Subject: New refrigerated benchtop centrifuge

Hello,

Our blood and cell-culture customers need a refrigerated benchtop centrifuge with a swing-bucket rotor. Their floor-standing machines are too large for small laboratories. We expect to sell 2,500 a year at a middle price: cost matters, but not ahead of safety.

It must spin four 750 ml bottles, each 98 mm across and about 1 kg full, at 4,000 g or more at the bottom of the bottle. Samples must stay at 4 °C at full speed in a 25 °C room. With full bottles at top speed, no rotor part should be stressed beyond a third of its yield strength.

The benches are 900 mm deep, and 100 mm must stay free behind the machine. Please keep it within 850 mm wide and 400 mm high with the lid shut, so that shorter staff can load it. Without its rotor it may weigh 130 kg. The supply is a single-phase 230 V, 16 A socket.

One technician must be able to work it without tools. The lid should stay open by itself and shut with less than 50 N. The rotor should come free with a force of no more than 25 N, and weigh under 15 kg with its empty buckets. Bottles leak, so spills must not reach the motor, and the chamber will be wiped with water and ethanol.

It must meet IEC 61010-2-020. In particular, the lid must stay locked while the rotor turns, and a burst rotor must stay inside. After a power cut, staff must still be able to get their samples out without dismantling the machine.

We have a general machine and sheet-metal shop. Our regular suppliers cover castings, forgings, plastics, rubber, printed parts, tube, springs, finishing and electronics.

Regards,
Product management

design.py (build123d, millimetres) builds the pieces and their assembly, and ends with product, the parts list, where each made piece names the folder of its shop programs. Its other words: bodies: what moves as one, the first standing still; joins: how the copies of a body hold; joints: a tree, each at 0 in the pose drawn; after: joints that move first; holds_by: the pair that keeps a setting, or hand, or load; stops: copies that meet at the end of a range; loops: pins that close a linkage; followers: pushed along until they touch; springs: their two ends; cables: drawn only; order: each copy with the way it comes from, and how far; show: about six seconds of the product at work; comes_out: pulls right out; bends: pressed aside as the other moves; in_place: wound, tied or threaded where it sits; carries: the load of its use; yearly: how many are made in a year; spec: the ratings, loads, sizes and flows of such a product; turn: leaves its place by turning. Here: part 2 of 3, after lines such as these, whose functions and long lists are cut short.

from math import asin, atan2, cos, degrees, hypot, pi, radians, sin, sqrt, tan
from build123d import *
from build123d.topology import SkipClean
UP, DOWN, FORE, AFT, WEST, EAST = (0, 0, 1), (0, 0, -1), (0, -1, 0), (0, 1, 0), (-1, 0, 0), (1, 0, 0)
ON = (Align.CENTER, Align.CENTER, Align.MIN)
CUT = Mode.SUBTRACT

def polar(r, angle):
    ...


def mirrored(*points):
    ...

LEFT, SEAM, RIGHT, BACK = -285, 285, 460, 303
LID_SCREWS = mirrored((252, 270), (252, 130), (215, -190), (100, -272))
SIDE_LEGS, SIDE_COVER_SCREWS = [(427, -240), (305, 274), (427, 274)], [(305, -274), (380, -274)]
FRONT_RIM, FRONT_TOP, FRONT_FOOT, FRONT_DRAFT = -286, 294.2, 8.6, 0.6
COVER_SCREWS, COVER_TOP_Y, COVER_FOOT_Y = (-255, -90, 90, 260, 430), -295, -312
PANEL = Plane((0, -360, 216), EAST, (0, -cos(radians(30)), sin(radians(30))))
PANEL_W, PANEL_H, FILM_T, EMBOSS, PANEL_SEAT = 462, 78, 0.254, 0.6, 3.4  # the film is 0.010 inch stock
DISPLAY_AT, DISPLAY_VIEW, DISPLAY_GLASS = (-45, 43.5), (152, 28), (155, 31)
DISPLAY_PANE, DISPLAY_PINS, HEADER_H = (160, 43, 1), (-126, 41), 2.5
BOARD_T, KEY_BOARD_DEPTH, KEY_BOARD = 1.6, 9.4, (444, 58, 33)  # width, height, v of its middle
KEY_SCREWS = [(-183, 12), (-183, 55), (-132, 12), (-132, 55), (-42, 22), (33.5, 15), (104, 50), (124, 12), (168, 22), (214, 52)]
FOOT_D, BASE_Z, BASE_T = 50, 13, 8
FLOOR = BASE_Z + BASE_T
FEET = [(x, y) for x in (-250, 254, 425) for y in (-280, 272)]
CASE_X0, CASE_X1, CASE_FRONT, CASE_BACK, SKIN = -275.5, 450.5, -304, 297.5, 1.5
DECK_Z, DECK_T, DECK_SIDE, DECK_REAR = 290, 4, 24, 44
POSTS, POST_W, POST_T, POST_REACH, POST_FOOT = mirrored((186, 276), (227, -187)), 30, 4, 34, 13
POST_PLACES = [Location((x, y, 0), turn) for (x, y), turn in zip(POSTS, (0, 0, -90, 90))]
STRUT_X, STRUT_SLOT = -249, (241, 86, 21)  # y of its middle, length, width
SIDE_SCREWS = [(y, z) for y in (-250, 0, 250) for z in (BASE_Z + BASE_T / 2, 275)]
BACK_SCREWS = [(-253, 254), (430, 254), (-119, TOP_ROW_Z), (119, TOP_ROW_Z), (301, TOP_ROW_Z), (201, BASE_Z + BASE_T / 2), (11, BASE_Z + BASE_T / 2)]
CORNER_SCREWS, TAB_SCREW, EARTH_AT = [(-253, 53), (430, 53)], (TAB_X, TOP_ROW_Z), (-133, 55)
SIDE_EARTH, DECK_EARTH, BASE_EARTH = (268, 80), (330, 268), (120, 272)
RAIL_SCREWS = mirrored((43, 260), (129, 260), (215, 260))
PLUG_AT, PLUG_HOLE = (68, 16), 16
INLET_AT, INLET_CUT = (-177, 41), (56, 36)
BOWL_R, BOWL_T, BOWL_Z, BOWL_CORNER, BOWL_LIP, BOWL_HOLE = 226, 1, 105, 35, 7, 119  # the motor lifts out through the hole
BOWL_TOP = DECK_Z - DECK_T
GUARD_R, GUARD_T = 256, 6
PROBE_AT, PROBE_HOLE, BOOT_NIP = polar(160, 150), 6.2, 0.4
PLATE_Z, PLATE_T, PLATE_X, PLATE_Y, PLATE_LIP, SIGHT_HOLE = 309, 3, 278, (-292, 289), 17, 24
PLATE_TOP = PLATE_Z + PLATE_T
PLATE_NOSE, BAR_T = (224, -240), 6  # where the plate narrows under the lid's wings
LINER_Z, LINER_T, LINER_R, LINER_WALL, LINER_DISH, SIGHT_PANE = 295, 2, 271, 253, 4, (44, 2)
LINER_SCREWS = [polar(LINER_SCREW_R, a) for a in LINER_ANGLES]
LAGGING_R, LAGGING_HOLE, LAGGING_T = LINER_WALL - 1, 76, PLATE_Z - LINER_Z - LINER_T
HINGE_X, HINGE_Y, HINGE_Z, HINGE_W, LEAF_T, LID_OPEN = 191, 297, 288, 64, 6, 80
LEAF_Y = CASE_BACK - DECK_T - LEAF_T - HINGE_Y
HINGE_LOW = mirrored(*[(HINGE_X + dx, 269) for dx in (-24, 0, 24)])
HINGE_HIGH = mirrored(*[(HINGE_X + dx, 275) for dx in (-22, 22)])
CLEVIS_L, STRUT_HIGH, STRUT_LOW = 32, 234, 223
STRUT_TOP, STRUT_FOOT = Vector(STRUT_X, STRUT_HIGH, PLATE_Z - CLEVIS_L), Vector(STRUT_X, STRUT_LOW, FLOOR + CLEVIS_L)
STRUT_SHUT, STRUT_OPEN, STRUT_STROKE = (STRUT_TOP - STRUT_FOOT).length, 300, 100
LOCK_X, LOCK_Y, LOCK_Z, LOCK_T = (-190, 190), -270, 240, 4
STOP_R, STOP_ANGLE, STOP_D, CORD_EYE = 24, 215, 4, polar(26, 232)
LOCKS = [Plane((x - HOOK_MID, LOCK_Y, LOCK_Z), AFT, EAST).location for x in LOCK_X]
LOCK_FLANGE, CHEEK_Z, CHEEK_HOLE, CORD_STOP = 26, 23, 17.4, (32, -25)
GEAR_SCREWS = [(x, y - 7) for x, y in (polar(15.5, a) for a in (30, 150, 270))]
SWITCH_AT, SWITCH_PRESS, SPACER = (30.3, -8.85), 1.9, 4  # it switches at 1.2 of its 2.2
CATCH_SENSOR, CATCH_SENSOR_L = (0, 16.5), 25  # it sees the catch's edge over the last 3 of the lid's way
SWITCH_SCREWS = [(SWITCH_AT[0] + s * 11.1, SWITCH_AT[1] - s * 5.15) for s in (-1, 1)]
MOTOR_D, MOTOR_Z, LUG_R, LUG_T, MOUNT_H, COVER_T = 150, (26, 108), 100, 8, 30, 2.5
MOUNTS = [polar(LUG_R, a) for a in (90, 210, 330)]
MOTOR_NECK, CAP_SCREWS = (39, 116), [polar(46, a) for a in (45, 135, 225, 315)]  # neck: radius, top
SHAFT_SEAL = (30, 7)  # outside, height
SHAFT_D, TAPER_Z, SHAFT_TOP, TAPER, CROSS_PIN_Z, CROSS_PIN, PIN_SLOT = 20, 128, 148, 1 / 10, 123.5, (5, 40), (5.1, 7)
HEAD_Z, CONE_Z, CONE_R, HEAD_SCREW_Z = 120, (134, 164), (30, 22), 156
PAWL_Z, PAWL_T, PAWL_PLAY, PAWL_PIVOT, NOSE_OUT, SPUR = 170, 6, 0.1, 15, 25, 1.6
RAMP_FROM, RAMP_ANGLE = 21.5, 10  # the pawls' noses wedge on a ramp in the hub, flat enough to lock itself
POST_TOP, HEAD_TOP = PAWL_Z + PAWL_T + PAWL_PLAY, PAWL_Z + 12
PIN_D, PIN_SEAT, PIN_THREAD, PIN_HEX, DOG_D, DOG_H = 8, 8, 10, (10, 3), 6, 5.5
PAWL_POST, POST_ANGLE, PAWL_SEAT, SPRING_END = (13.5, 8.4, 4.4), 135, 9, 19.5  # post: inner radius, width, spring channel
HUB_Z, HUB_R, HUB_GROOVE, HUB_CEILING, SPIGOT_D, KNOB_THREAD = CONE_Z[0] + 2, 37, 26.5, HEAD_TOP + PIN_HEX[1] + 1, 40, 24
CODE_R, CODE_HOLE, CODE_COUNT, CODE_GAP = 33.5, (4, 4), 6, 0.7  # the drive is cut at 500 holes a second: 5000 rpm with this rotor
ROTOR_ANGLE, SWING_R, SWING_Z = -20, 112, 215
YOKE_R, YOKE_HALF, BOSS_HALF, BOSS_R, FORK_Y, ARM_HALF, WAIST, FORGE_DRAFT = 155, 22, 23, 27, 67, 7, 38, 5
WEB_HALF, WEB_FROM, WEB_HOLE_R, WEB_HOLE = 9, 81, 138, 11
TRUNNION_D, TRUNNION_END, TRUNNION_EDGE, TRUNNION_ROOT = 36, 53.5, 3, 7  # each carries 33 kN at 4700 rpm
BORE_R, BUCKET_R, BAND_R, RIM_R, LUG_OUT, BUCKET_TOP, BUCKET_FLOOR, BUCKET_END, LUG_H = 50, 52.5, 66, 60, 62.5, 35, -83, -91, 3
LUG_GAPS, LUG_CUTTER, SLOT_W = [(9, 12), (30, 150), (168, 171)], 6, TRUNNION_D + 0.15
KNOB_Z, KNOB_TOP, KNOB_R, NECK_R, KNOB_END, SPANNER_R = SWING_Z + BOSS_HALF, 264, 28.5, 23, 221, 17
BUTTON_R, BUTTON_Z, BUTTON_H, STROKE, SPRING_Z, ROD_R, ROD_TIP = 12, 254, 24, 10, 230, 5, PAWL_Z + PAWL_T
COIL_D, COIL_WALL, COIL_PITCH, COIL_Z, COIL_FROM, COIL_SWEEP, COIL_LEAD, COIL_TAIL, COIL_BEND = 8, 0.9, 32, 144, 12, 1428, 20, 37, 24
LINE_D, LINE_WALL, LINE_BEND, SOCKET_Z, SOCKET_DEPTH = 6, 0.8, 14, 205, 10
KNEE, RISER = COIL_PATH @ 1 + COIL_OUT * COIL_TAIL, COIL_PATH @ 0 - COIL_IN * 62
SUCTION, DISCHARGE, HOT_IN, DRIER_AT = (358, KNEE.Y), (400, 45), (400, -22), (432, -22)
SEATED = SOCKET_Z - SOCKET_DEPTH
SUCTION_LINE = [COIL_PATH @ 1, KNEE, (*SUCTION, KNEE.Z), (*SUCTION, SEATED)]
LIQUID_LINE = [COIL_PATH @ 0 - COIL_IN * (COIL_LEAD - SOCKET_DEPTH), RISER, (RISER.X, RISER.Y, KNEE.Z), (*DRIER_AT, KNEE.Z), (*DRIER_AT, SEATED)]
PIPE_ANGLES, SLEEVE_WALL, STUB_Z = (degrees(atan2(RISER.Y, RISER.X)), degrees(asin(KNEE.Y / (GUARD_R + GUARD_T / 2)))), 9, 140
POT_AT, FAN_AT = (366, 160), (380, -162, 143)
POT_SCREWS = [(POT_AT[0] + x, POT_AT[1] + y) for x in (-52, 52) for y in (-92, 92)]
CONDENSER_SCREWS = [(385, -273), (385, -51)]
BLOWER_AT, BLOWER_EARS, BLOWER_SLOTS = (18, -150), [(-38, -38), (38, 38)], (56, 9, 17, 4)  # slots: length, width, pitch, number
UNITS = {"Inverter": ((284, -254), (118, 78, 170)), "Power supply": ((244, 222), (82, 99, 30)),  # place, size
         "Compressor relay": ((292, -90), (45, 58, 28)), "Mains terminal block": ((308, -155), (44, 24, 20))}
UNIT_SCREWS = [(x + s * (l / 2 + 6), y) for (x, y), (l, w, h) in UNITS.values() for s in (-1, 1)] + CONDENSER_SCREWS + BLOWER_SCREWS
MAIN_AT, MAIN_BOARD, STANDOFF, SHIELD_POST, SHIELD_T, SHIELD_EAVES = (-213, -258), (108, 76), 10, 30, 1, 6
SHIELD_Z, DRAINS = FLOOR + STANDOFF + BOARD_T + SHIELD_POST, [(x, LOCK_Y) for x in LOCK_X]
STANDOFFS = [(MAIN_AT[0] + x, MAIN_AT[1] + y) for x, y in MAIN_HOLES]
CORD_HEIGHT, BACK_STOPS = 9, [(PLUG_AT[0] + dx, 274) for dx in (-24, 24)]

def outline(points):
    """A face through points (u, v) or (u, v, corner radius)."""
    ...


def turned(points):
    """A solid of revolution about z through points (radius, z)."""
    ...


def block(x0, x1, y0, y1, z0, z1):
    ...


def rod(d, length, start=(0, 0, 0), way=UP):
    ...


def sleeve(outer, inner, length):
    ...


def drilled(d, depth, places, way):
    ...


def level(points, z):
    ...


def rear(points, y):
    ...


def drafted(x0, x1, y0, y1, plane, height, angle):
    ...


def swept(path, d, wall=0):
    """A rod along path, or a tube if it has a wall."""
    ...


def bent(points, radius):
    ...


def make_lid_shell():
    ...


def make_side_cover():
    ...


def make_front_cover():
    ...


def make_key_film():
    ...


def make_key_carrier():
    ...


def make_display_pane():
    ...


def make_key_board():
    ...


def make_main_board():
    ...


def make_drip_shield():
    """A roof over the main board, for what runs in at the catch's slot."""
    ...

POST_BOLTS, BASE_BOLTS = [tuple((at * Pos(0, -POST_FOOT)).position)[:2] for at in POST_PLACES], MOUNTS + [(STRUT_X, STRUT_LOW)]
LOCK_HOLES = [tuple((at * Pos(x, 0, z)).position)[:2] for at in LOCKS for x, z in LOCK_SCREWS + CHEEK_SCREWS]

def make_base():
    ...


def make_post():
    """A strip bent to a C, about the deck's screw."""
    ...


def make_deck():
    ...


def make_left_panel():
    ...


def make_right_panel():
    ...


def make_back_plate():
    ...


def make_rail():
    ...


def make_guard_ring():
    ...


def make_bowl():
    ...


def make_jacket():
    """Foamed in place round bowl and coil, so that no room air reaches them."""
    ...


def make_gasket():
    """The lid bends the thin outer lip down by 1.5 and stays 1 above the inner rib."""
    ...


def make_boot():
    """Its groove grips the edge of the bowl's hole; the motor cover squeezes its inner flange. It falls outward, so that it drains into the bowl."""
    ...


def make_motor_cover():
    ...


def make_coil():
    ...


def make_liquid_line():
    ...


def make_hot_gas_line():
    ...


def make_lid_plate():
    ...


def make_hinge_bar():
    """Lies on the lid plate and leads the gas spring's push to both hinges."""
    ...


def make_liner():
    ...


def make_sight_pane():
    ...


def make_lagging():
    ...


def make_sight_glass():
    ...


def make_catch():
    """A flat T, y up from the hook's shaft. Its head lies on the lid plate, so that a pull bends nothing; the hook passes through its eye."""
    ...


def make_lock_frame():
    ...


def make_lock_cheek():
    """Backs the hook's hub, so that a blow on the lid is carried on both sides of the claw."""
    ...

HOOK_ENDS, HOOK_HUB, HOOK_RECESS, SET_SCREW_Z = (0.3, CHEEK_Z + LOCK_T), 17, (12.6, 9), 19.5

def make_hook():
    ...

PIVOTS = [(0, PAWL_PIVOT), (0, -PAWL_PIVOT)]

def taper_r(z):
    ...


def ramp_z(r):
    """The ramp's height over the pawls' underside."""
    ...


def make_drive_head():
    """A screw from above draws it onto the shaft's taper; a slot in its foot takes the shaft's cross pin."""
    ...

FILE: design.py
def make_head_cap():
    r, t = CONE_R[1], HEAD_TOP - POST_TOP
    with BuildPart() as cap:
        add(turned([(ROD_R + 0.5, 0), (r, 0), (r, t - 1), (r - 1, t), (ROD_R + 0.5, t)]))
        add(drilled(PIN_D + 0.1, t, level(PIVOTS, 0), UP), mode=CUT)
    return cap.part


PIN_SHANK = HEAD_TOP - PAWL_Z + PIN_SEAT - 1
PIN_FOOT = [(2.3, -PIN_SHANK - PIN_THREAD), (3, 0.7 - PIN_SHANK - PIN_THREAD), (3, -PIN_SHANK - 2), (2.3, -PIN_SHANK - 2), (2.3, -PIN_SHANK), (PIN_D / 2 - 0.015, -PIN_SHANK), (PIN_D / 2 - 0.015, 0)]
PIN_DOG = [(0.3, PIN_HEX[1] + DOG_H + DOG_D / 2 - 0.3), (DOG_D / 2, PIN_HEX[1] + DOG_H), (DOG_D / 2, PIN_HEX[1])]


def make_driving_pin():
    """Its shank is let into the head and carries a pawl, its hexagon clamps the cap, and its pointed dog drives the rotor."""
    with BuildPart() as pin:
        add([turned([(0, PIN_FOOT[0][1]), *PIN_FOOT, *PIN_DOG[::-1], (0, PIN_DOG[0][1])]), hexagon(*PIN_HEX)])
    return pin.part


def pawl_bevel():
    return turned([(RAMP_FROM, 0), (HUB_R, 0), (HUB_R, ramp_z(HUB_R))])


def make_pawl():
    """The rod pushes the spur aside, which swings the nose in; the hub's cone is the nose's lead-in. Spinning drives the bevelled nose up the ramp."""
    seat = Vector(polar(PAWL_SEAT, POST_ANGLE))
    with BuildPart() as pawl:
        with BuildSketch():
            with BuildLine():
                nose, eye = CenterArc((0, 0), NOSE_OUT, 8, 23), CenterArc(PIVOTS[0], 6.5, 70, 110)
                Line(nose @ 1, eye @ 0)
                Polyline(eye @ 1, seat + (1.8, 1.8), seat - (1.8, 1.8), (-SPUR - 4, -2), (-SPUR, -2), (-SPUR, 8.5), (8, 8.5), (15, 4), nose @ 0)
            make_face()
            with Locations(PIVOTS[0]):
                Circle(PIN_D / 2 + 0.04, mode=CUT)
        extrude(amount=PAWL_T)
        add(pawl_bevel(), mode=CUT)
    return pawl.part


def cone_r(z):
    return CONE_R[0] + (CONE_R[1] - CONE_R[0]) * (z - CONE_Z[0]) / (CONE_Z[1] - CONE_Z[0])


HUB_BORE, HUB_SEAT, HUB_TOP, HUB_WELL = CONE_R[1] + 0.1, SWING_Z - BOSS_HALF, KNOB_Z - 0.5, 204
HUB_RAMP, GROOVE_TOP, HUB_THROAT = [(r, PAWL_Z + PAWL_PLAY / 2 + ramp_z(r)) for r in (HUB_GROOVE, HUB_BORE)], POST_TOP + 1, CONE_Z[1] - 0.375
DRIVE_HOLES, DRIVE_HOLE, DRIVE_FUNNEL = [polar(PAWL_PIVOT, a) for a in range(0, 360, 30)], (DOG_D + 0.2, 8), 9
CODE_HOLES = [polar(CODE_R, 360 * k / CODE_COUNT) for k in range(CODE_COUNT)]
HUB_SPIGOT = [(SPIGOT_D / 2 + 0.025, HUB_SEAT), (SPIGOT_D / 2 + 0.025, HUB_TOP - 1), (SPIGOT_D / 2 - 0.5, HUB_TOP)]  # a press fit in the yoke


def make_hub():
    with BuildPart() as hub:
        add(turned([(cone_r(HUB_Z), HUB_Z), (HUB_R, HUB_Z), (HUB_R, HUB_SEAT), *HUB_SPIGOT,
                    (KNOB_THREAD / 2, HUB_TOP), (KNOB_THREAD / 2, KNOB_END - 3), (KNOB_THREAD / 2 - 0.75, KNOB_END - 3), (KNOB_THREAD / 2 - 0.75, HUB_WELL), (ROD_R + 1, HUB_WELL), (ROD_R + 1, HUB_CEILING),
                    (HUB_BORE, HUB_CEILING), (HUB_BORE, GROOVE_TOP), (HUB_GROOVE, GROOVE_TOP), *HUB_RAMP, (HUB_BORE, HUB_THROAT)]))
        with Locations(*facing(level(DRIVE_HOLES, HUB_CEILING), DOWN)):  # their countersinks run together, so that the dogs' points find a pair at any angle
            CounterSinkHole(DRIVE_HOLE[0] / 2, DRIVE_FUNNEL / 2, DRIVE_HOLE[1], 90)
        add(drilled(*CODE_HOLE, level(CODE_HOLES, HUB_Z), UP), mode=CUT)
    return hub.part


WEB_HOLES = [polar(WEB_HOLE_R, a) for a in (45, 135, 225, 315)]
TRUNNIONS = [Rot(0, 0, a) * Pos(SWING_R, 0) * Rot(s, 0, 0) for a in range(0, 360, 90) for s in (-90, 90)]
TRUNNION_WASTE = [(0, TRUNNION_END), (TRUNNION_D / 2, TRUNNION_END, TRUNNION_EDGE), (TRUNNION_D / 2, BAND_R + TRUNNION_ROOT, TRUNNION_ROOT),  # the root's radius is sunk into the fork
                  (29, BAND_R + TRUNNION_ROOT, 8), (42, 60), (42, 44), (0, 44)]


def yoke_forging(stock):
    """The forged cross about its parting plane, with rough trunnions and stock on the hub's faces."""
    shift = ARM_HALF * sqrt(2)
    side = [(WAIST, WAIST - shift, 30), (FORK_Y + shift, FORK_Y, 25), (YOKE_R + 10, FORK_Y)]
    with BuildPart() as yoke:
        with BuildSketch() as plan:
            Circle(YOKE_R)
            with PolarLocations(0, 4):
                add(outline(side + [(x, -y, *r) for x, y, *r in side[::-1]]), mode=CUT)
            fillet(plan.vertices().filter_by(lambda v: hypot(v.X, v.Y) > YOKE_R - 0.1), 5)
        extrude(amount=YOKE_HALF, taper=FORGE_DRAFT)
        fillet(yoke.faces().sort_by(Axis.Z)[-1].edges(), 2)
        recess = Solid.extrude_taper(Pos(0, 0, WEB_HALF) * outline([(WEB_FROM, WEB_FROM, 20), (YOKE_R, WEB_FROM), (YOKE_R, YOKE_R), (WEB_FROM, YOKE_R)]), (0, 0, YOKE_HALF), -7)
        with PolarLocations(0, 4):
            add(recess.fillet(6, recess.edges().group_by(Axis.Z)[0].filter_by(lambda e: max(e.center().X, e.center().Y) < YOKE_R - 1)), mode=CUT)
        add(turned([(0, 0), (BOSS_R + 2, 0), (BOSS_R + 2, YOKE_HALF), (BOSS_R + 1 - stock, BOSS_HALF + stock), (0, BOSS_HALF + stock)]))
        mirror(about=Plane.XY)
        r = TRUNNION_D / 2 + 1
        add(copies(turned([(0, TRUNNION_END - 7), (r, TRUNNION_END - 1, TRUNNION_EDGE + 1), (r, FORK_Y + 6), (0, FORK_Y + 6)]), TRUNNIONS))
    return yoke.part


def make_yoke():
    with BuildPart() as yoke:
        add(yoke_forging(0))
        add(copies(turned(TRUNNION_WASTE), TRUNNIONS), mode=CUT)
        Hole(SPIGOT_D / 2)
        with Locations(*WEB_HOLES):
            Hole(WEB_HOLE / 2)
    return yoke.part


BUCKET_OUTSIDE = [(0, BUCKET_END), (BUCKET_R, BUCKET_END, 21), (BUCKET_R, -26, 30), (BAND_R, 7), (BAND_R, 23), (RIM_R, 29),
                  (RIM_R, BUCKET_TOP - LUG_H), (LUG_OUT, BUCKET_TOP - LUG_H), (LUG_OUT, BUCKET_TOP)]
BUCKET_INSIDE = [(BORE_R + 3.5, BUCKET_TOP), (BORE_R + 3.5, BUCKET_TOP - 3), (BORE_R + 1, BUCKET_TOP - 3), (BORE_R, BUCKET_TOP - 4), (BORE_R, BUCKET_FLOOR, 19), (0, BUCKET_FLOOR)]
SLOT_TOP, SLOT_FLOOR = (TRUNNION_D - SLOT_W) / 2, TRUNNION_END - 0.4


def make_bucket():
    """About its pivot."""
    with BuildPart() as bucket:
        add(turned(BUCKET_OUTSIDE + BUCKET_INSIDE))
        with BuildSketch(Plane.XY.offset(BUCKET_TOP)):
            for start, end in LUG_GAPS:
                for half in (0, 180):
                    SlotArc(Edge.make_circle(RIM_R + LUG_CUTTER / 2, Plane.XY, start + half, end + half), LUG_CUTTER)
        extrude(amount=-LUG_H, mode=CUT)
        with BuildPart(mode=CUT) as slots:
            with BuildSketch(Plane.XZ.offset(SLOT_FLOOR)), Locations((0, SLOT_TOP - 25)):
                SlotCenterToCenter(50, SLOT_W, rotation=90)
            extrude(amount=BAND_R)
            fillet(slots.faces().sort_by(Axis.Y)[-1].edges(), TRUNNION_EDGE)
            mirror(about=Plane.XZ)
    return bucket.part


KNOB_OUTSIDE = [(KNOB_THREAD / 2 - 1, KNOB_END), (KNOB_THREAD / 2, KNOB_END + 1), (KNOB_THREAD / 2, KNOB_Z - 3), (KNOB_THREAD / 2 - 1.1, KNOB_Z - 3), (KNOB_THREAD / 2 - 1.1, KNOB_Z), (NECK_R, KNOB_Z),
                (NECK_R, KNOB_TOP - 10), (KNOB_R, KNOB_TOP - 5), (KNOB_R, KNOB_TOP - 0.5), (KNOB_R - 0.5, KNOB_TOP)]
KNOB_INSIDE = [(BUTTON_R + 0.1, KNOB_TOP), (BUTTON_R + 0.1, BUTTON_Z - STROKE), (7.5, BUTTON_Z - STROKE), (7.5, SPRING_Z), (ROD_R + 0.05, SPRING_Z), (ROD_R + 0.05, KNOB_END)]
SPANNER_HOLES, SPANNER_HOLE = [polar(SPANNER_R, a) for a in (45, 135, 225, 315)], (3.5, 5)


def make_knob():
    with BuildPart() as knob:
        add(turned(KNOB_OUTSIDE + KNOB_INSIDE))
        add(drilled(*SPANNER_HOLE, level(SPANNER_HOLES, KNOB_TOP), DOWN), mode=CUT)
    return knob.part


BUTTON_GROOVES, STUD_L = (BUTTON_H - 5, BUTTON_H - 9), 10


def make_button():
    grooves = [p for z in BUTTON_GROOVES[::-1] for p in ((BUTTON_R, z), (BUTTON_R - 0.5, z), (BUTTON_R - 0.5, z + 1), (BUTTON_R, z + 1))]
    return turned([(3, 0), (BUTTON_R, 0), *grooves, (BUTTON_R, BUTTON_H, 1.5), (0, BUTTON_H), (0, STUD_L + 3), (3, STUD_L + 3)])


ROD_NOSE = [(0, ROD_TIP), (0.4, ROD_TIP), (ROD_R, ROD_TIP + STROKE - 1)]
ROD_STUD = [(2.3, BUTTON_Z), (2.3, BUTTON_Z + 2), (3, BUTTON_Z + 2), (3, BUTTON_Z + STUD_L - 0.7), (2.3, BUTTON_Z + STUD_L)]
CLIP_GROOVE = (8, 1.05)  # DIN 6799 8


def make_release_rod():
    r, low = CLIP_GROOVE[0] / 2, KNOB_END - CLIP_GROOVE[1]
    return turned([*ROD_NOSE, (ROD_R, low), (r, low), (r, KNOB_END), (ROD_R, KNOB_END), (ROD_R, BUTTON_Z), *ROD_STUD, (0, BUTTON_Z + STUD_L)])


BUTTON_SPRING, PAWL_SPRING = (14, 1, BUTTON_Z - SPRING_Z), (3.6, 0.4, SPRING_END - PAWL_SEAT - 0.4)  # outside, wire, fitted length


def make_button_spring():
    return sleeve(BUTTON_SPRING[0], BUTTON_SPRING[0] - 2 * BUTTON_SPRING[1], BUTTON_SPRING[2])


def make_pawl_spring():
    return sleeve(PAWL_SPRING[0], PAWL_SPRING[0] - 2 * PAWL_SPRING[1], PAWL_SPRING[2])


# ---------------------------------------------------------------- bought parts

HEADS = {"ISO7380": (1.9, 0.55), "TAPPING": (1.9, 0.8), "ISO4762": (1.8, 1)}  # head across and high, in diameters


def make_screw(name):
    kind, d, length = name.split()[0], *map(float, name.split()[1].strip("M").split("x"))
    if kind == "ISO4026":
        return rod(d, length, way=DOWN)
    if kind == "ISO10642":
        return turned([(0, -length), (d / 2, -length), (d / 2, -0.62 * d), (1.12 * d, 0), (0, 0)]) - Pos(0, 0, -d / 2) * hexagon(0.6 * d, d)
    r, h = min(HEADS[kind][0] * d, 1.75 * d if d > 5 else 99) / 2, HEADS[kind][1] * d
    crown = [(r, h), (0, h)] if kind == "ISO4762" else [(r, 0.25 * h), (0.7 * r, h, 0.4 * r), (0, h)]
    return turned([(0, -length), (d / 2, -length), (d / 2, 0), (r, 0), *crown]) - Pos(0, 0, 0.4 * h) * hexagon(0.6 * d, h)


def hexagon(across, height):
    return Solid.extrude(outline([polar(across / sqrt(3), a) for a in range(0, 360, 60)]), (0, 0, height))


def make_nut():
    return hexagon(7, 3.2) - rod(4, 3.2)


def make_lock_nut():
    return hexagon(13, 6.8) + rod(12, 9.2) - rod(8, 9.2)


def make_grooved_pin(d, length):
    return rod(d + 0.04, length)  # its raised grooves are drawn as interference


def make_standoff(length):
    return hexagon(5.5, length) + rod(3, 6, way=DOWN) - rod(3, 7, (0, 0, length), DOWN)


def make_cord_stop():
    """The cord passes along x; its sheath seats from +x."""
    return rod(9, CORD_HEIGHT + 4) + rod(4, 4, way=DOWN) - rod(2, 10, (-5, 0, CORD_HEIGHT), EAST) - rod(4.2, 5, (0, 0, CORD_HEIGHT), EAST)


def make_e_clip():
    return sleeve(16, 8, 1) - block(2.5, 9, -3.2, 3.2, 0, 1)


def make_foot():
    return turned([(7, 0), (FOOT_D / 2 - 1, 0, 2), (FOOT_D / 2, BASE_Z), (3.3, BASE_Z), (3.3, BASE_Z - 5), (7, BASE_Z - 5)])


def make_mount_plate():
    return turned([(4, 0), (14.7, 0), (14.7, 2), (6.2, 2), (6.2, 11), (0, 11), (0, 10), (4, 10)])


def make_mount_rubber():
    return turned([(0, 11), (6.2, 11), (6.2, 2), (15, 2), (15, MOUNT_H - 2), (6.2, MOUNT_H - 2), (6.2, MOUNT_H - 11), (0, MOUNT_H - 11)])


LUG_Z, SENSOR_AT, CODE_SENSOR = FLOOR + MOUNT_H, polar(LUG_R, 30), (-CODE_R, 0, MOTOR_NECK[1])
SENSOR_OUT = HUB_Z - CODE_GAP - MOTOR_NECK[1]


def make_motor():
    z0, z1 = MOTOR_Z
    with BuildPart() as motor:
        add(turned([(0, z0), (MOTOR_D / 2, z0, 6), (MOTOR_D / 2, z1, 2), (MOTOR_NECK[0], z1), MOTOR_NECK, (SHAFT_SEAL[0] / 2, MOTOR_NECK[1]), (SHAFT_SEAL[0] / 2, MOTOR_NECK[1] - SHAFT_SEAL[1]), (SHAFT_D / 2 + 0.05, MOTOR_NECK[1] - SHAFT_SEAL[1]), (SHAFT_D / 2 + 0.05, z0 + 10), (0, z0 + 10)]))
        add([Pos(0, 0, z) * sleeve(MOTOR_D + 2, MOTOR_D - 20, 4) for z in (36, 43, *range(62, 100, 7))], mode=CUT)  # between the cooling ribs
        add([rod(5, MOTOR_NECK[1] - LUG_Z, CODE_SENSOR, DOWN), rod(4, MOTOR_D, (-CODE_R, 0, LUG_Z + 4), WEST)], mode=CUT)  # for the rotor sensor and its lead
        with BuildSketch(Plane.XY.offset(LUG_Z)):
            for x, y in MOUNTS + [SENSOR_AT]:
                SlotCenterPoint((0.85 * x, 0.85 * y), (x, y), 30)
        extrude(amount=LUG_T)
        add(drilled(9, LUG_T, level(MOUNTS, LUG_Z), UP) + drilled(4, 10, level(CAP_SCREWS, z1), DOWN) + [rod(5, LUG_T, (*SENSOR_AT, LUG_Z))], mode=CUT)
        add(block(MOTOR_D / 2 - 16, MOTOR_D / 2 + 18, -25, 25, z0 + 6, z0 + 40))  # terminal box
    return motor.part


def make_motor_shaft():
    foot = MOTOR_Z[0] + 10
    shaft = turned([(0, foot), (SHAFT_D / 2, foot), (SHAFT_D / 2, TAPER_Z), (taper_r(SHAFT_TOP), SHAFT_TOP), (3, SHAFT_TOP), (3, SHAFT_TOP - 16), (0, SHAFT_TOP - 16)])
    return shaft - rod(CROSS_PIN[0], 30, (-15, 0, CROSS_PIN_Z), EAST)


def make_shaft_seal():
    """Pressed into the motor's neck; its lip runs on the shaft."""
    r, outside, h = SHAFT_D / 2, SHAFT_SEAL[0] / 2 + 0.025, SHAFT_SEAL[1]
    return turned([(r, h / 2 - 0.5), (r + 2, 0), (outside, 0), (outside, h), (r + 2, h), (r, h / 2 + 0.5)])


def make_rotor_sensor():
    """With its lock nut."""
    return rod(5, CATCH_SENSOR_L, (0, 0, SENSOR_OUT), DOWN) + hexagon(7, 2.5)


def make_blower():
    """Draws room air up through the base and blows it along +y at the motor's ribs."""
    with BuildPart() as blower:
        add([rod(94, 33), block(-47, 11, 0, 50, 0, 33), *drilled(16, 3, level(BLOWER_EARS, 0), UP)])
        add([rod(90, 29, (0, 0, 2)), block(-45, 9, 0, 50, 2, 31), rod(68, 2), *drilled(4.5, 3, level(BLOWER_EARS, 0), UP)], mode=CUT)
        add(rod(8, 17, (0, 0, 14)))
    return blower.part


def make_blower_wheel():
    with BuildPart() as wheel:
        add(turned([(0, 10), (17, 10), (17, 28), (39, 28), (39, 29.5), (4.05, 29.5), (4.05, 14), (0, 14)]))
        with Locations((0, 0, 4)), PolarLocations(35, 24):
            Box(7, 1, 24, rotation=(0, 0, 25), align=ON)
    return wheel.part


def make_imbalance_sensor():
    return hexagon(17, 14) + rod(5, 7, way=DOWN)


def make_probe():
    return turned([(0, -30), (3, -30), (3, 0), (5, 0), (5, 1.5), (3, 1.5), (3, 6, 2), (0, 6)])


def socket(x, y, d):
    """A brazing socket for a tube of d, its mouth upward."""
    return Pos(x, y, SEATED - 6) * turned([(0, 0), (d / 2 + 1.1, 0), (d / 2 + 1.1, SOCKET_DEPTH + 6), (d / 2 + 0.1, SOCKET_DEPTH + 6), (d / 2 + 0.1, 6), (d / 2 - 0.8, 6), (d / 2 - 0.8, 1), (0, 1)])


def stub(points, d):
    return swept(bent(points, COIL_BEND if d == COIL_D else 12), d)


def pipe_sleeve(points, d, radius):
    """Closed-cell insulation from the guard ring on; it stretches over the socket."""
    return swept(bent(points, radius), d + 2 * SLEEVE_WALL, SLEEVE_WALL) - rod(2 * (GUARD_R + GUARD_T), DECK_Z) - rod(d + 2.2, SOCKET_DEPTH + 6, (*points[2][:2], SOCKET_Z), DOWN)


def make_suction_sleeve():
    return pipe_sleeve([(GUARD_R, KNEE.Y, KNEE.Z), SUCTION_LINE[2], (*SUCTION, STUB_Z), (SUCTION[0], POT_AT[1] - 90, STUB_Z)], COIL_D, COIL_BEND)


def make_liquid_sleeve():
    return pipe_sleeve([*LIQUID_LINE[2:4], (*DRIER_AT, SEATED - DRIER_L + 100)], LINE_D, LINE_BEND)


def make_compressor():
    x, y = POT_AT
    with BuildPart() as pot:
        with BuildSketch(Plane.XY.offset(FLOOR + 10)), Locations(POT_AT):
            SlotOverall(180, 146, rotation=90)
        extrude(amount=175)
        fillet(pot.faces().sort_by(Axis.Z)[-1].edges(), 50)
        add([block(x - 62, x + 62, y - 102, y + 102, FLOOR + 8, FLOOR + 11), block(x - 25, x + 25, y + 80, y + 118, 70, 120)])  # foot plate; start relay and terminals
        add(drilled(20, 8, level(POT_SCREWS, FLOOR), UP))  # rubber feet on steel sleeves
        add(drilled(6.6, 11, level(POT_SCREWS, FLOOR), UP), mode=CUT)
        for (u, v), d in ((SUCTION, COIL_D), (DISCHARGE, LINE_D)):
            add([stub([(u, y - 40, STUB_Z), (u, v, STUB_Z), (u, v, SEATED - 5.5)], d), socket(u, v, d)])
    return pot.part


def make_condenser():
    x, y, z = FAN_AT
    with BuildPart() as unit:
        add([block(x + 22, x + 66, y - 118, y + 118, FLOOR, z + 120), block(x - 5, x + 22, y - 118, y + 118, FLOOR, FLOOR + 3)])
        with Locations((x + 46, y, z)), GridLocations(1, 12, 1, 19):
            Box(40, 8, 220, mode=CUT)  # the gaps between its fins
        add([Location((x - 22, y, z), (0, 90, 0)) * sleeve(208, 202, 44), rod(70, 14, (x + 8, y, z), EAST), block(x + 16, x + 22, y - 103, y + 103, z - 5, z + 5)])  # fan ring, motor
        add([rod(190, 4, (x + 22, y, z), EAST) - rod(70, 4, (x + 22, y, z), EAST) - block(x, x + 30, y - 103, y + 103, z - 5, z + 5), rod(8.1, 10, (x + 8, y, z), EAST)], mode=CUT)
        add([Location((x - 22, y, z), (0, 90, 0)) * sleeve(d + 4, d, 2) for d in range(10, 200, 20)] + [block(x - 22, x - 20, y - 103, y + 103, z - 1.5, z + 1.5)])  # finger guard
        add(drilled(4.5, 3, level(CONDENSER_SCREWS, FLOOR), UP), mode=CUT)
        add([stub([(x + 30, y + 116, 150), (x + 30, y + 124, 150), (*HOT_IN, 165), (*HOT_IN, SEATED - 5.5)], LINE_D), socket(*HOT_IN, LINE_D)])
        add([stub([(DRIER_AT[0], y + 116, 45), (*DRIER_AT, 45), (*DRIER_AT, SEATED - DRIER_L - 5.5)], LINE_D), Pos(0, 0, -DRIER_L) * socket(*DRIER_AT, LINE_D)])
    return unit.part


DRIER_L = 115


def make_fan():
    with BuildPart() as fan:
        add([rod(70, 22, (0, 0, -16)), rod(8, 12, (0, 0, 6))])
        with PolarLocations(64, 5):
            Box(64, 44, 1.5, rotation=(28, 0, 0))
    return fan.part


def make_drier():
    z = SEATED - DRIER_L
    return Pos(*DRIER_AT) * turned([(0, z), (3, z), (3, z + 16), (9.5, z + 24), (9.5, z + 70), (13, z + 70), (13, z + 100), (3, z + 100), (3, SEATED - 5.5), (0, SEATED - 5.5)]) + socket(*DRIER_AT, LINE_D)


def make_unit(name):
    """A cased electrical unit with two screw lugs and a terminal block on top."""
    l, w, h = UNITS[name][1]
    with BuildPart() as unit:
        Box(l, w, h, align=ON)
        Box(l + 24, 14, 3, align=ON)
        with Locations((0, 0, h)):
            Box(l - 6, 14, 8, align=ON)
        add(drilled(4.5, 3, level(mirrored((l / 2 + 6, 0)), 0), UP), mode=CUT)
    return unit.part


def make_inlet():
    """Its flange lies on z = 0. IEC 60320 C20: mouth 29 x 21, flat pins 5 x 2, 13 apart, earth 8 off."""
    with BuildPart() as inlet:
        add([block(-32, 32, -35, 29, 0, 3), block(0.2 - INLET_CUT[0] / 2, INLET_CUT[0] / 2 - 0.2, 0.2 - INLET_CUT[1] / 2, INLET_CUT[1] / 2 - 0.2, -26, 0)])
        add([block(s * 27, s * 28.6, -5, 5, -SKIN - 4, -SKIN - 0.1) for s in (-1, 1)])  # snaps
        add([Solid.extrude(Pos(0, 0, 3) * c20(0), (0, 0, -20)), block(8, 22, -13, 13, -4, 3)], mode=CUT)
        add([block(x - 2.5, x + 2.5, y - 1, y + 1, -17, 1) for x, y in C20_PINS] + [block(x - 0.4, x + 0.4, TAB_RISE - 3.15, TAB_RISE + 3.15, -34, -26) for x in INLET_TABS])
    return inlet.part


C20_PINS, INLET_TABS, TAB_RISE = [(-17, -4), (-4, -4), (-10.5, 4)], (11, 19, -14), 6  # tabs: live, neutral, earth


def c20(less):
    return Pos(C20_PINS[2][0], 0) * outline([(x * (14.5 - less), y * (10.5 - less), 4 - less) for x, y in ((-1, -1), (1, -1), (1, 1), (-1, 1))])


def make_rocker():
    return Location((15, 0, 2), (9, 0, 0)) * Solid.extrude(Plane.YZ.offset(-6.9) * outline([(-12, 4), (-11.5, -3), (11.5, -3), (12, 4), (0, 2.5)]), (13.8, 0, 0))


def make_cord_connector():
    with BuildPart() as connector:
        extrude(Pos(0, 0, -17) * c20(0.1), 20.5)
        add([drafted(-26, 5, -13, 13, Plane.XY.offset(3.5), 32, 4), rod(13, 20, (C20_PINS[2][0], 0, 35))])
        add([block(x - 2.5, x + 2.5, y - 0.97, y + 0.97, -17, 2) for x, y in C20_PINS], mode=CUT)  # its contacts grip the pins
    return connector.part


def make_mains_plug():
    return turned([(0, 0), (5.5, 0), (7, 18), (18, 34), (18, 54), (0, 54)]) + drilled(4.8, 19, level(mirrored((9.5, 0)), 54), UP)


def make_release_plug():
    r = PLUG_HOLE / 2
    return turned([(0, 0), (r - 1.2, 0), (r - 1.2, -9), (r - 0.5, -9), (r + 0.35, -SKIN - 1), (r - 0.05, -SKIN - 0.05), (r - 0.05, 0), (r + 2.5, 0), (r + 2.5, 1.5, 1), (0, 1.5)])


def make_hinge_fixed():
    """About its pin, which lies along x."""
    half = HINGE_W / 2
    with BuildPart() as leaf:
        add([rod(6, HINGE_W, (-half, 0, 0), EAST), block(-half, half, LEAF_Y, LEAF_Y + LEAF_T, -26, -7.5)])
        for x in (-half, half / 2):
            add([rod(12, half / 2, (x, 0, 0), EAST), block(x, x + half / 2, LEAF_Y, LEAF_Y + LEAF_T, -8, 0)])
        add(drilled(4, LEAF_T, [(x - HINGE_X, LEAF_Y, z - HINGE_Z) for x, z in HINGE_LOW if x > 0], AFT), mode=CUT)
    return leaf.part


def make_hinge_moving():
    half, z = HINGE_W / 4 - 0.2, PLATE_Z - 5 - HINGE_Z
    with BuildPart() as leaf:
        add([rod(12, 2 * half, (-half, 0, 0), EAST), block(-half, half, -6, 0, 0, z + 5), block(-HINGE_W / 2, HINGE_W / 2, -32, -4, z, z + 5)])
        heel = CASE_BACK + SKIN - HINGE_Y  # it meets the back plate half a degree before the gas spring's own stop, which shares a hard push
        add(Rot(LID_OPEN, 0, 0) * block(-half, half, heel, heel + 5, -16, 0))
        add([rod(6.1, HINGE_W, (-HINGE_W / 2, 0, 0), EAST), *drilled(5, 5, [(x - HINGE_X, y - HINGE_Y, z) for x, y in HINGE_HIGH if x > 0], UP)], mode=CUT)
    return leaf.part


def make_clevis():
    with BuildPart() as clevis:
        add([rod(14, 12), block(-8, 8, -8, 8, 12, CLEVIS_L + 10)])
        add([block(-4.1, 4.1, -8, 8, 16, CLEVIS_L + 10), rod(8, 16), rod(8, 16, (-8, 0, CLEVIS_L), EAST)], mode=CUT)
    return clevis.part


def strut_eye():
    return rod(15, 7.6, (-3.8, 0, 0), EAST) + block(-3.8, 3.8, -5, 5, 0, 20) - rod(8.1, 8, (-4, 0, 0), EAST)


def make_strut_tube():
    return turned([(0, 20), (9, 20, 3), (9, 165, 2), (4.1, 165), (4.1, 26), (0, 26)]) + strut_eye()


def make_strut_rod():
    return rod(8, STRUT_OPEN - STRUT_STROKE - 50, (0, 0, 20)) + strut_eye()


def make_gear_motor():
    with BuildPart() as motor:
        add([rod(37, 26.5, (0, -7, 0), DOWN), rod(34.5, 57.3, (0, -7, 0), DOWN), rod(12, 6)] + [block(x - 0.25, x + 0.25, -8.5, -5.5, -63.3, -57) for x in (-11, 11)])
        add([rod(6.06, 12, (0, 0, -6)), *drilled(3, 3, level(GEAR_SCREWS, 0), DOWN)], mode=CUT)
    return motor.part


def make_gear_shaft():
    return rod(6, 27, (0, 0, -6)) - block(-4, 4, 2.5, 4, 9, 21)


def make_gear_screw():
    """M3 x 8 with a captive spring washer and flat washer; it enters the gearbox by 2.7 of the 3 allowed."""
    return Pos(0, 0, 1.3) * make_screw("ISO7380 M3x8") + rod(6, 1.3)


def make_catch_sensor():
    """With its lock nut; its face is flush with the lock frame."""
    return rod(5, CATCH_SENSOR_L, (0, 0, LOCK_T), DOWN) + Pos(0, 0, -2.5) * hexagon(7, 2.5)


def make_switch():
    x, y = SWITCH_AT
    with BuildPart() as switch:
        add([block(x - 13.9, x + 13.9, y - 7.95, y + 7.95, 0, 10.3)] + [block(x + 13, x + 22, y + dy, y + dy + 0.5, 2.75, 7.55) for dy in (-2, 4)])
        add([block(x - 7.75, x - 4.85, y + 4, y + 8, 3, 7.3), *drilled(3.1, 10.3, level(SWITCH_SCREWS, 0), UP)], mode=CUT)
    return switch.part


def make_switch_plunger():
    return block(SWITCH_AT[0] - 7.7, SWITCH_AT[0] - 4.9, SWITCH_AT[1] + 4.3, 0, 3.05, 7.25)


def make_display():
    """Stands on two rails on the key board, 0.5 under the pane; a tab of its own board lies on the header, beside the glass."""
    (w, h), board = (size / 2 for size in DISPLAY_GLASS), HEADER_H - KEY_BOARD_DEPTH
    with BuildPart() as display:
        add([Pos(DISPLAY_AT) * block(-w, w, -h, h, board, -FILM_T - DISPLAY_PANE[2] - 0.5), Pos(DISPLAY_PINS) * block(-2.5, 4, -7, 7, board, board + BOARD_T)])
        add([Pos(DISPLAY_AT) * block(-w, w, s * h, s * (h - 4), -KEY_BOARD_DEPTH, board) for s in (-1, 1)])
        with Locations(DISPLAY_PINS), GridLocations(1, 2.54, 1, 4):
            Hole(0.5)
    return display.part


# ---------------------------------------------------------------- places

def facing(points, way):
    return [Plane(p, z_dir=way).location for p in points]

def in_locks(points, z, turn=(0, 0, 0)):
    return [at * Location((x, y, z), turn) for at in LOCKS for x, y in points]


ROTOR = Rot(0, 0, ROTOR_ANGLE)
BUCKETS = [ROTOR * Rot(0, 0, a) * Pos(SWING_R, 0, SWING_Z) for a in range(0, 360, 90)]
PAWLS = [ROTOR * Rot(0, 0, a) * Pos(0, 0, PAWL_Z + PAWL_PLAY / 2) for a in (0, 180)]
PAWL_SPRINGS = [at * Plane((*polar(PAWL_SEAT, POST_ANGLE), PAWL_SPRING[0] / 2), z_dir=polar(1, POST_ANGLE)).location for at in PAWLS]
HINGES = [Pos(x, HINGE_Y, HINGE_Z) for x in (-HINGE_X, HINGE_X)]
STRUT_WAY = (STRUT_TOP - STRUT_FOOT).normalized()
CORD_STOPS = in_locks([CORD_STOP], LOCK_T) + [Location((x, y, FLOOR), turn) for (x, y), turn in zip(BACK_STOPS, (215, -45))]
INLET = Plane((INLET_AT[0], CASE_BACK + SKIN, INLET_AT[1]), WEST, AFT).location
EARTH_FACES = [((EARTH_AT[0], CASE_BACK, EARTH_AT[1]), FORE, SKIN), ((CASE_X0, *SIDE_EARTH), EAST, SKIN), ((CASE_X1, *SIDE_EARTH), WEST, SKIN),
               ((*DECK_EARTH, BOWL_TOP), DOWN, DECK_T), ((*BASE_EARTH, FLOOR), UP, BASE_T)]  # inner face, inward, thickness: back, left, right, deck, base
EARTHS = [Plane(p, z_dir=way).location for p, way, _ in EARTH_FACES]
EARTH_HEADS = [at * Location((0, 0, -t), (180, 0, 0)) for at, (*_, t) in zip(EARTHS, EARTH_FACES)]
PLUG_ON_BENCH = Plane((-60, 420, 18), AFT, EAST).location
OUTSIDE = CASE_BACK + SKIN
SCREWS = {  # standard, places
    "Foot screw": ("ISO7380 M6x12", facing(level(FEET, BASE_Z - 5), DOWN)),
    "Base bolt": ("ISO7380 M8x16", facing(level(BASE_BOLTS, BASE_Z), DOWN)),
    "Post bolt": ("ISO7380 M8x12", facing(level(POST_BOLTS, FLOOR + POST_T), UP)),
    "Motor screw": ("ISO7380 M8x16", facing(level(MOUNTS, LUG_Z + LUG_T), UP)),
    "Compressor screw": ("ISO7380 M6x20", facing(level(POT_SCREWS, FLOOR + 11), UP)),
    "Unit screw": ("ISO7380 M4x10", facing(level(UNIT_SCREWS, FLOOR + 3), UP)),
    "Shield screw": ("ISO7380 M3x6", facing(level(STANDOFFS, SHIELD_Z + SHIELD_T), UP)),
    "Switch screw": ("ISO4762 M3x18", in_locks(SWITCH_SCREWS, LOCK_T + SPACER + 10.3)),
    "Hook set screw": ("ISO4026 M4x6", in_locks([(0, 8.5)], SET_SCREW_Z, (-90, 0, 0))),
    "Lock screw": ("ISO7380 M6x10", facing(level(LOCK_HOLES, DECK_Z), UP)),
    "Head screw": ("ISO4762 M6x20", facing([(0, 0, HEAD_SCREW_Z)], UP)),
    "Deck screw": ("ISO7380 M8x20", facing(level(POSTS, DECK_Z), UP)),
    "Motor cover screw": ("ISO7380 M4x10", facing(level(CAP_SCREWS, MOTOR_Z[1] + COVER_T), UP)),
    "Left screw": ("ISO7380 M4x8", facing([(CASE_X0 - SKIN, y, z) for y, z in SIDE_SCREWS], WEST)),
    "Right screw": ("ISO7380 M4x8", facing([(CASE_X1 + SKIN, y, z) for y, z in SIDE_SCREWS], EAST)),
    "Key board screw": ("TAPPING 2.9x9.5", [PANEL.location * at for at in facing(level(KEY_SCREWS, -KEY_BOARD_DEPTH - BOARD_T), DOWN)]),
    "Cover top screw": ("ISO7380 M4x8", facing([(x, COVER_TOP_Y, FRONT_TOP - 0.04) for x in COVER_SCREWS], UP)),
    "Cover foot screw": ("ISO7380 M4x10", facing([(x, COVER_FOOT_Y, FRONT_FOOT + 0.26) for x in COVER_SCREWS], DOWN)),
    "Side cover screw": ("TAPPING 4.2x16", facing(level(SIDE_COVER_SCREWS, BOWL_TOP), DOWN)),
    "Liner screw": ("ISO7380 M4x6", facing(level(LINER_SCREWS, PLATE_Z - LINER_T - 0.1), DOWN)),
    "Clevis screw": ("ISO7380 M8x20", facing([(STRUT_X, STRUT_HIGH, PLATE_TOP + BAR_T)], UP)),
    "Lid hinge screw": ("ISO7380 M5x16", facing(level(HINGE_HIGH, PLATE_TOP + BAR_T), UP)),
    "Lid screw": ("TAPPING 4.2x13", facing(level(LID_SCREWS, PLATE_Z), DOWN)),
    "Deck hinge screw": ("ISO10642 M4x10", facing(rear(HINGE_LOW, CASE_BACK), AFT)),
    "Back screw": ("ISO7380 M4x8", facing(rear(BACK_SCREWS, OUTSIDE), AFT)),
    "Corner screw": ("TAPPING 4.2x9.5", facing(rear(CORNER_SCREWS, OUTSIDE), AFT)),
    "Earth screw": ("ISO7380 M4x10", EARTH_HEADS[:4]),
    "Base earth screw": ("ISO7380 M4x16", EARTH_HEADS[4:]),
    "Rail screw": ("ISO7380 M4x8", facing(rear(RAIL_SCREWS, OUTSIDE + SKIN), AFT)),
    "Tab screw": ("ISO7380 M4x10", facing(rear([TAB_SCREW], BACK - 1.23), AFT)),
}


def screws(name):
    screw = make_screw(SCREWS[name][0])
    return [at * screw for at in SCREWS[name][1]]


def copies(part, places):
    return [at * part for at in places]


if __name__ == "__main__":
    assembly = Compound(children=[
        Location() * make_base(),  # Base plate-1
        Location() * make_guard_ring(),  # Guard ring-1
        *copies(make_foot(), [Pos(p) for p in FEET]),  # Foot
        *copies(make_post(), POST_PLACES),  # Post
        Location() * make_deck(),  # Deck-1
        Location() * make_left_panel(),  # Left panel-1
        Location() * make_right_panel(),  # Right panel-1
        Location() * make_back_plate(),  # Back plate-1
        Location() * make_rail(),  # Spacer rail-1
        Location() * make_front_cover(),  # Front cover-1
        Location() * make_side_cover(),  # Side cover-1
        PANEL.location * make_key_carrier(),  # Key carrier-1
        PANEL.location * make_key_film(),  # Key film-1
        PANEL.location * Pos(0, 0, -KEY_BOARD_DEPTH - BOARD_T) * make_key_board(),  # Key board-1
        PANEL.location * make_display(),  # Display-1
        PANEL.location * Pos(*DISPLAY_AT, -FILM_T - DISPLAY_PANE[2]) * make_display_pane(),  # Display pane-1
        Location() * make_bowl(),  # Bowl-1
        Location() * make_coil(),  # Evaporator coil-1
        Location() * make_liquid_line(),  # Liquid line-1
        Location() * make_hot_gas_line(),  # Hot gas line-1
        Location() * make_jacket(),  # Bowl jacket-1
        Location() * make_suction_sleeve(),  # Suction sleeve-1
        Location() * make_liquid_sleeve(),  # Liquid sleeve-1
        Location() * make_gasket(),  # Gasket-1
        Location() * make_boot(),  # Boot-1
        Location() * make_motor_cover(),  # Motor cover-1
        Pos(*PROBE_AT, BOWL_Z) * make_probe(),  # Chamber probe-1
        Location() * make_compressor(),  # Compressor-1
        Location() * make_condenser(),  # Condenser-1
        Location(FAN_AT, (0, 90, 0)) * make_fan(),  # Condenser fan-1
        Location() * make_drier(),  # Drier-1
        *copies(make_mount_plate(), facing(level(MOUNTS, FLOOR), UP) + facing(level(MOUNTS, LUG_Z), DOWN)),  # Mount plate
        *copies(make_mount_rubber(), facing(level(MOUNTS, FLOOR), UP)),  # Mount rubber
        Location() * make_motor(),  # Motor-1
        ROTOR * make_motor_shaft(),  # Motor shaft-1
        Pos(0, 0, MOTOR_NECK[1] - SHAFT_SEAL[1]) * make_shaft_seal(),  # Shaft seal-1
        Pos(*SENSOR_AT, LUG_Z + LUG_T) * make_imbalance_sensor(),  # Imbalance sensor-1
        Pos(CODE_SENSOR) * make_rotor_sensor(),  # Rotor sensor-1
        Pos(*BLOWER_AT, FLOOR) * make_blower(),  # Motor blower-1
        Pos(*BLOWER_AT, FLOOR) * make_blower_wheel(),  # Blower wheel-1
        ROTOR * make_drive_head(),  # Drive head-1
        ROTOR * Location((-CROSS_PIN[1] / 2, 0, CROSS_PIN_Z), (0, 90, 0)) * make_grooved_pin(*CROSS_PIN),  # Cross pin-1
        *copies(make_pawl(), PAWLS),  # Pawl
        *copies(make_pawl_spring(), PAWL_SPRINGS),  # Pawl spring
        ROTOR * Pos(0, 0, POST_TOP) * make_head_cap(),  # Head cap-1
        *copies(make_driving_pin(), [ROTOR * Pos(p) for p in level(PIVOTS, HEAD_TOP)]),  # Driving pin
        ROTOR * make_hub(),  # Rotor hub-1
        ROTOR * Pos(0, 0, SWING_Z) * make_yoke(),  # Rotor yoke-1
        ROTOR * make_knob(),  # Rotor knob-1
        ROTOR * make_release_rod(),  # Release rod-1
        ROTOR * Pos(0, 0, BUTTON_Z) * make_button(),  # Release button-1
        ROTOR * Pos(0, 0, SPRING_Z) * make_button_spring(),  # Button spring-1
        ROTOR * Pos(0, 0, KNOB_END - 1) * make_e_clip(),  # Rod clip-1
        *copies(make_bucket(), BUCKETS),  # Bucket
        Location() * make_lid_shell(),  # Lid shell-1
        Location() * make_lid_plate(),  # Lid plate-1
        Location() * make_liner(),  # Lid liner-1
        Pos(0, 0, PLATE_TOP) * make_hinge_bar(),  # Hinge bar-1
        Pos(0, 0, PLATE_Z - LAGGING_T) * make_lagging(),  # Lid insulation-1
        Pos(0, 0, PLATE_Z - SIGHT_PANE[1]) * make_sight_pane(),  # Sight pane-1
        Location() * make_sight_glass(),  # Sight glass-1
        *copies(make_catch(), [Plane((x, LOCK_Y + LOCK_T / 2, LOCK_Z), EAST, FORE).location for x in LOCK_X]),  # Catch
        *copies(make_hinge_fixed(), HINGES),  # Hinge fixed leaf
        *copies(make_hinge_moving(), HINGES),  # Hinge moving leaf
        *copies(make_clevis(), [Pos(STRUT_X, STRUT_LOW, FLOOR), Location((STRUT_X, STRUT_HIGH, PLATE_Z), (180, 0, 0))]),  # Clevis
        *copies(make_grooved_pin(8, 16), facing([p - Vector(8, 0, 0) for p in (STRUT_FOOT, STRUT_TOP)], EAST)),  # Clevis pin
        Plane(STRUT_TOP, EAST, -STRUT_WAY).location * make_strut_tube(),  # Gas spring tube-1
        Plane(STRUT_FOOT, EAST, STRUT_WAY).location * make_strut_rod(),  # Gas spring rod-1
        *copies(make_lock_frame(), LOCKS),  # Lock frame
        *copies(make_lock_cheek(), LOCKS),  # Lock cheek
        *copies(make_cord_stop(), CORD_STOPS),  # Cord stop
        *copies(make_gear_motor(), LOCKS),  # Lock motor
        *copies(make_gear_shaft(), LOCKS),  # Lock motor shaft
        *copies(make_hook(), LOCKS),  # Hook
        *copies(make_grooved_pin(STOP_D, 16), in_locks([polar(STOP_R, STOP_ANGLE)], 0)),  # Stop pin
        *copies(sleeve(6, 3.2, SPACER), in_locks(SWITCH_SCREWS, LOCK_T)),  # Switch spacer
        *copies(make_switch(), in_locks([(0, 0)], LOCK_T + SPACER)),  # Lock switch
        *copies(make_switch_plunger(), in_locks([(0, 0)], LOCK_T + SPACER)),  # Switch plunger
        Plane((PLUG_AT[0], OUTSIDE, PLUG_AT[1]), z_dir=AFT).location * make_release_plug(),  # Release plug-1
        Pos(*UNITS["Inverter"][0], FLOOR) * make_unit("Inverter"),  # Inverter-1
        Pos(*UNITS["Power supply"][0], FLOOR) * make_unit("Power supply"),  # Power supply-1
        Pos(*UNITS["Compressor relay"][0], FLOOR) * make_unit("Compressor relay"),  # Compressor relay-1
        Pos(*UNITS["Mains terminal block"][0], FLOOR) * make_unit("Mains terminal block"),  # Mains terminal block-1
        *copies(make_standoff(STANDOFF), [Pos(x, y, FLOOR) for x, y in STANDOFFS]),  # Standoff
        Pos(*MAIN_AT, FLOOR + STANDOFF) * make_main_board(),  # Main board-1
        *copies(make_standoff(SHIELD_POST), [Pos(x, y, SHIELD_Z - SHIELD_POST) for x, y in STANDOFFS]),  # Shield standoff
        Pos(*MAIN_AT, SHIELD_Z) * make_drip_shield(),  # Drip shield-1
        INLET * make_inlet(),  # Mains inlet-1
        INLET * make_rocker(),  # Mains rocker-1
        INLET * make_cord_connector(),  # Cord connector-1
        PLUG_ON_BENCH * make_mains_plug(),  # Mains plug-1
        *copies(sleeve(8, 4.3, 0.5), EARTHS),  # Earth washer
        *copies(make_nut(), [at * Pos(0, 0, 0.5) for at in EARTHS]),  # Earth nut
        *copies(make_lock_nut(), facing(level(POSTS, BOWL_TOP - POST_T), DOWN)),  # Post nut
        *copies(make_catch_sensor(), in_locks([CATCH_SENSOR], 0)),  # Catch sensor
        *screws("Foot screw"),  # Foot screw
        *screws("Base bolt"),  # Base bolt
        *screws("Post bolt"),  # Post bolt
        *screws("Motor screw"),  # Motor screw
        *screws("Compressor screw"),  # Compressor screw
        *screws("Unit screw"),  # Unit screw
        *screws("Shield screw"),  # Shield screw
        *copies(make_gear_screw(), in_locks(GEAR_SCREWS, LOCK_T)),  # Gear motor screw
        *screws("Switch screw"),  # Switch screw
        *screws("Hook set screw"),  # Hook set screw
        *screws("Lock screw"),  # Lock screw
        *screws("Deck screw"),  # Deck screw
        *screws("Motor cover screw"),  # Motor cover screw
        *screws("Left screw"),  # Left screw
        *screws("Right screw"),  # Right screw
        *screws("Key board screw"),  # Key board screw
        *screws("Cover top screw"),  # Cover top screw
        *screws("Cover foot screw"),  # Cover foot screw
        *screws("Head screw"),  # Head screw
        *screws("Side cover screw"),  # Side cover screw
        *screws("Liner screw"),  # Liner screw
        *screws("Clevis screw"),  # Clevis screw
        *screws("Lid hinge screw"),  # Lid hinge screw
        *screws("Lid screw"),  # Lid screw
        *screws("Deck hinge screw"),  # Deck hinge screw
        *screws("Back screw"),  # Back screw
        *screws("Corner screw"),  # Corner screw
        *screws("Earth screw"),  # Earth screw
        *screws("Base earth screw"),  # Base earth screw
        *screws("Rail screw"),  # Rail screw
        *screws("Tab screw"),  # Tab screw
    ])


# ---------------------------------------------------------------- product

def made(name, material, finish, **more):
    return {name: {"folder": name.lower().replace(" ", "_"), "material": material, "finish": finish, **more}}


def bought(what, material, finish, threads=(), **grams):
    """One bought unit; grams names its pieces."""
    return {name.replace("_", " "): {"bought": what, "material": material, "finish": finish, "grams": g, "threads": list(threads) if k == 0 else []} for k, (name, g) in enumerate(grams.items())}


def thread(d, start, way, length, male=False, pitch=None):
    return {"male": male, "d": d, "pitch": pitch or {3: 0.5, 4: 0.7, 5: 0.8, 6: 1, 8: 1.25}[d], "from": list(start), "to": list(Vector(start) + Vector(way) * length)}


def each(name, count=None):
    return [f"{name}-{k + 1}" for k in range(count or len(SCREWS[name][1]))]


def put(names, way, travel, **more):
    return {"put": [names] if isinstance(names, str) else names, "from": list(way), "travel": travel, **more}


def spot(at, *point):
    return list((at * Pos(*point)).position)
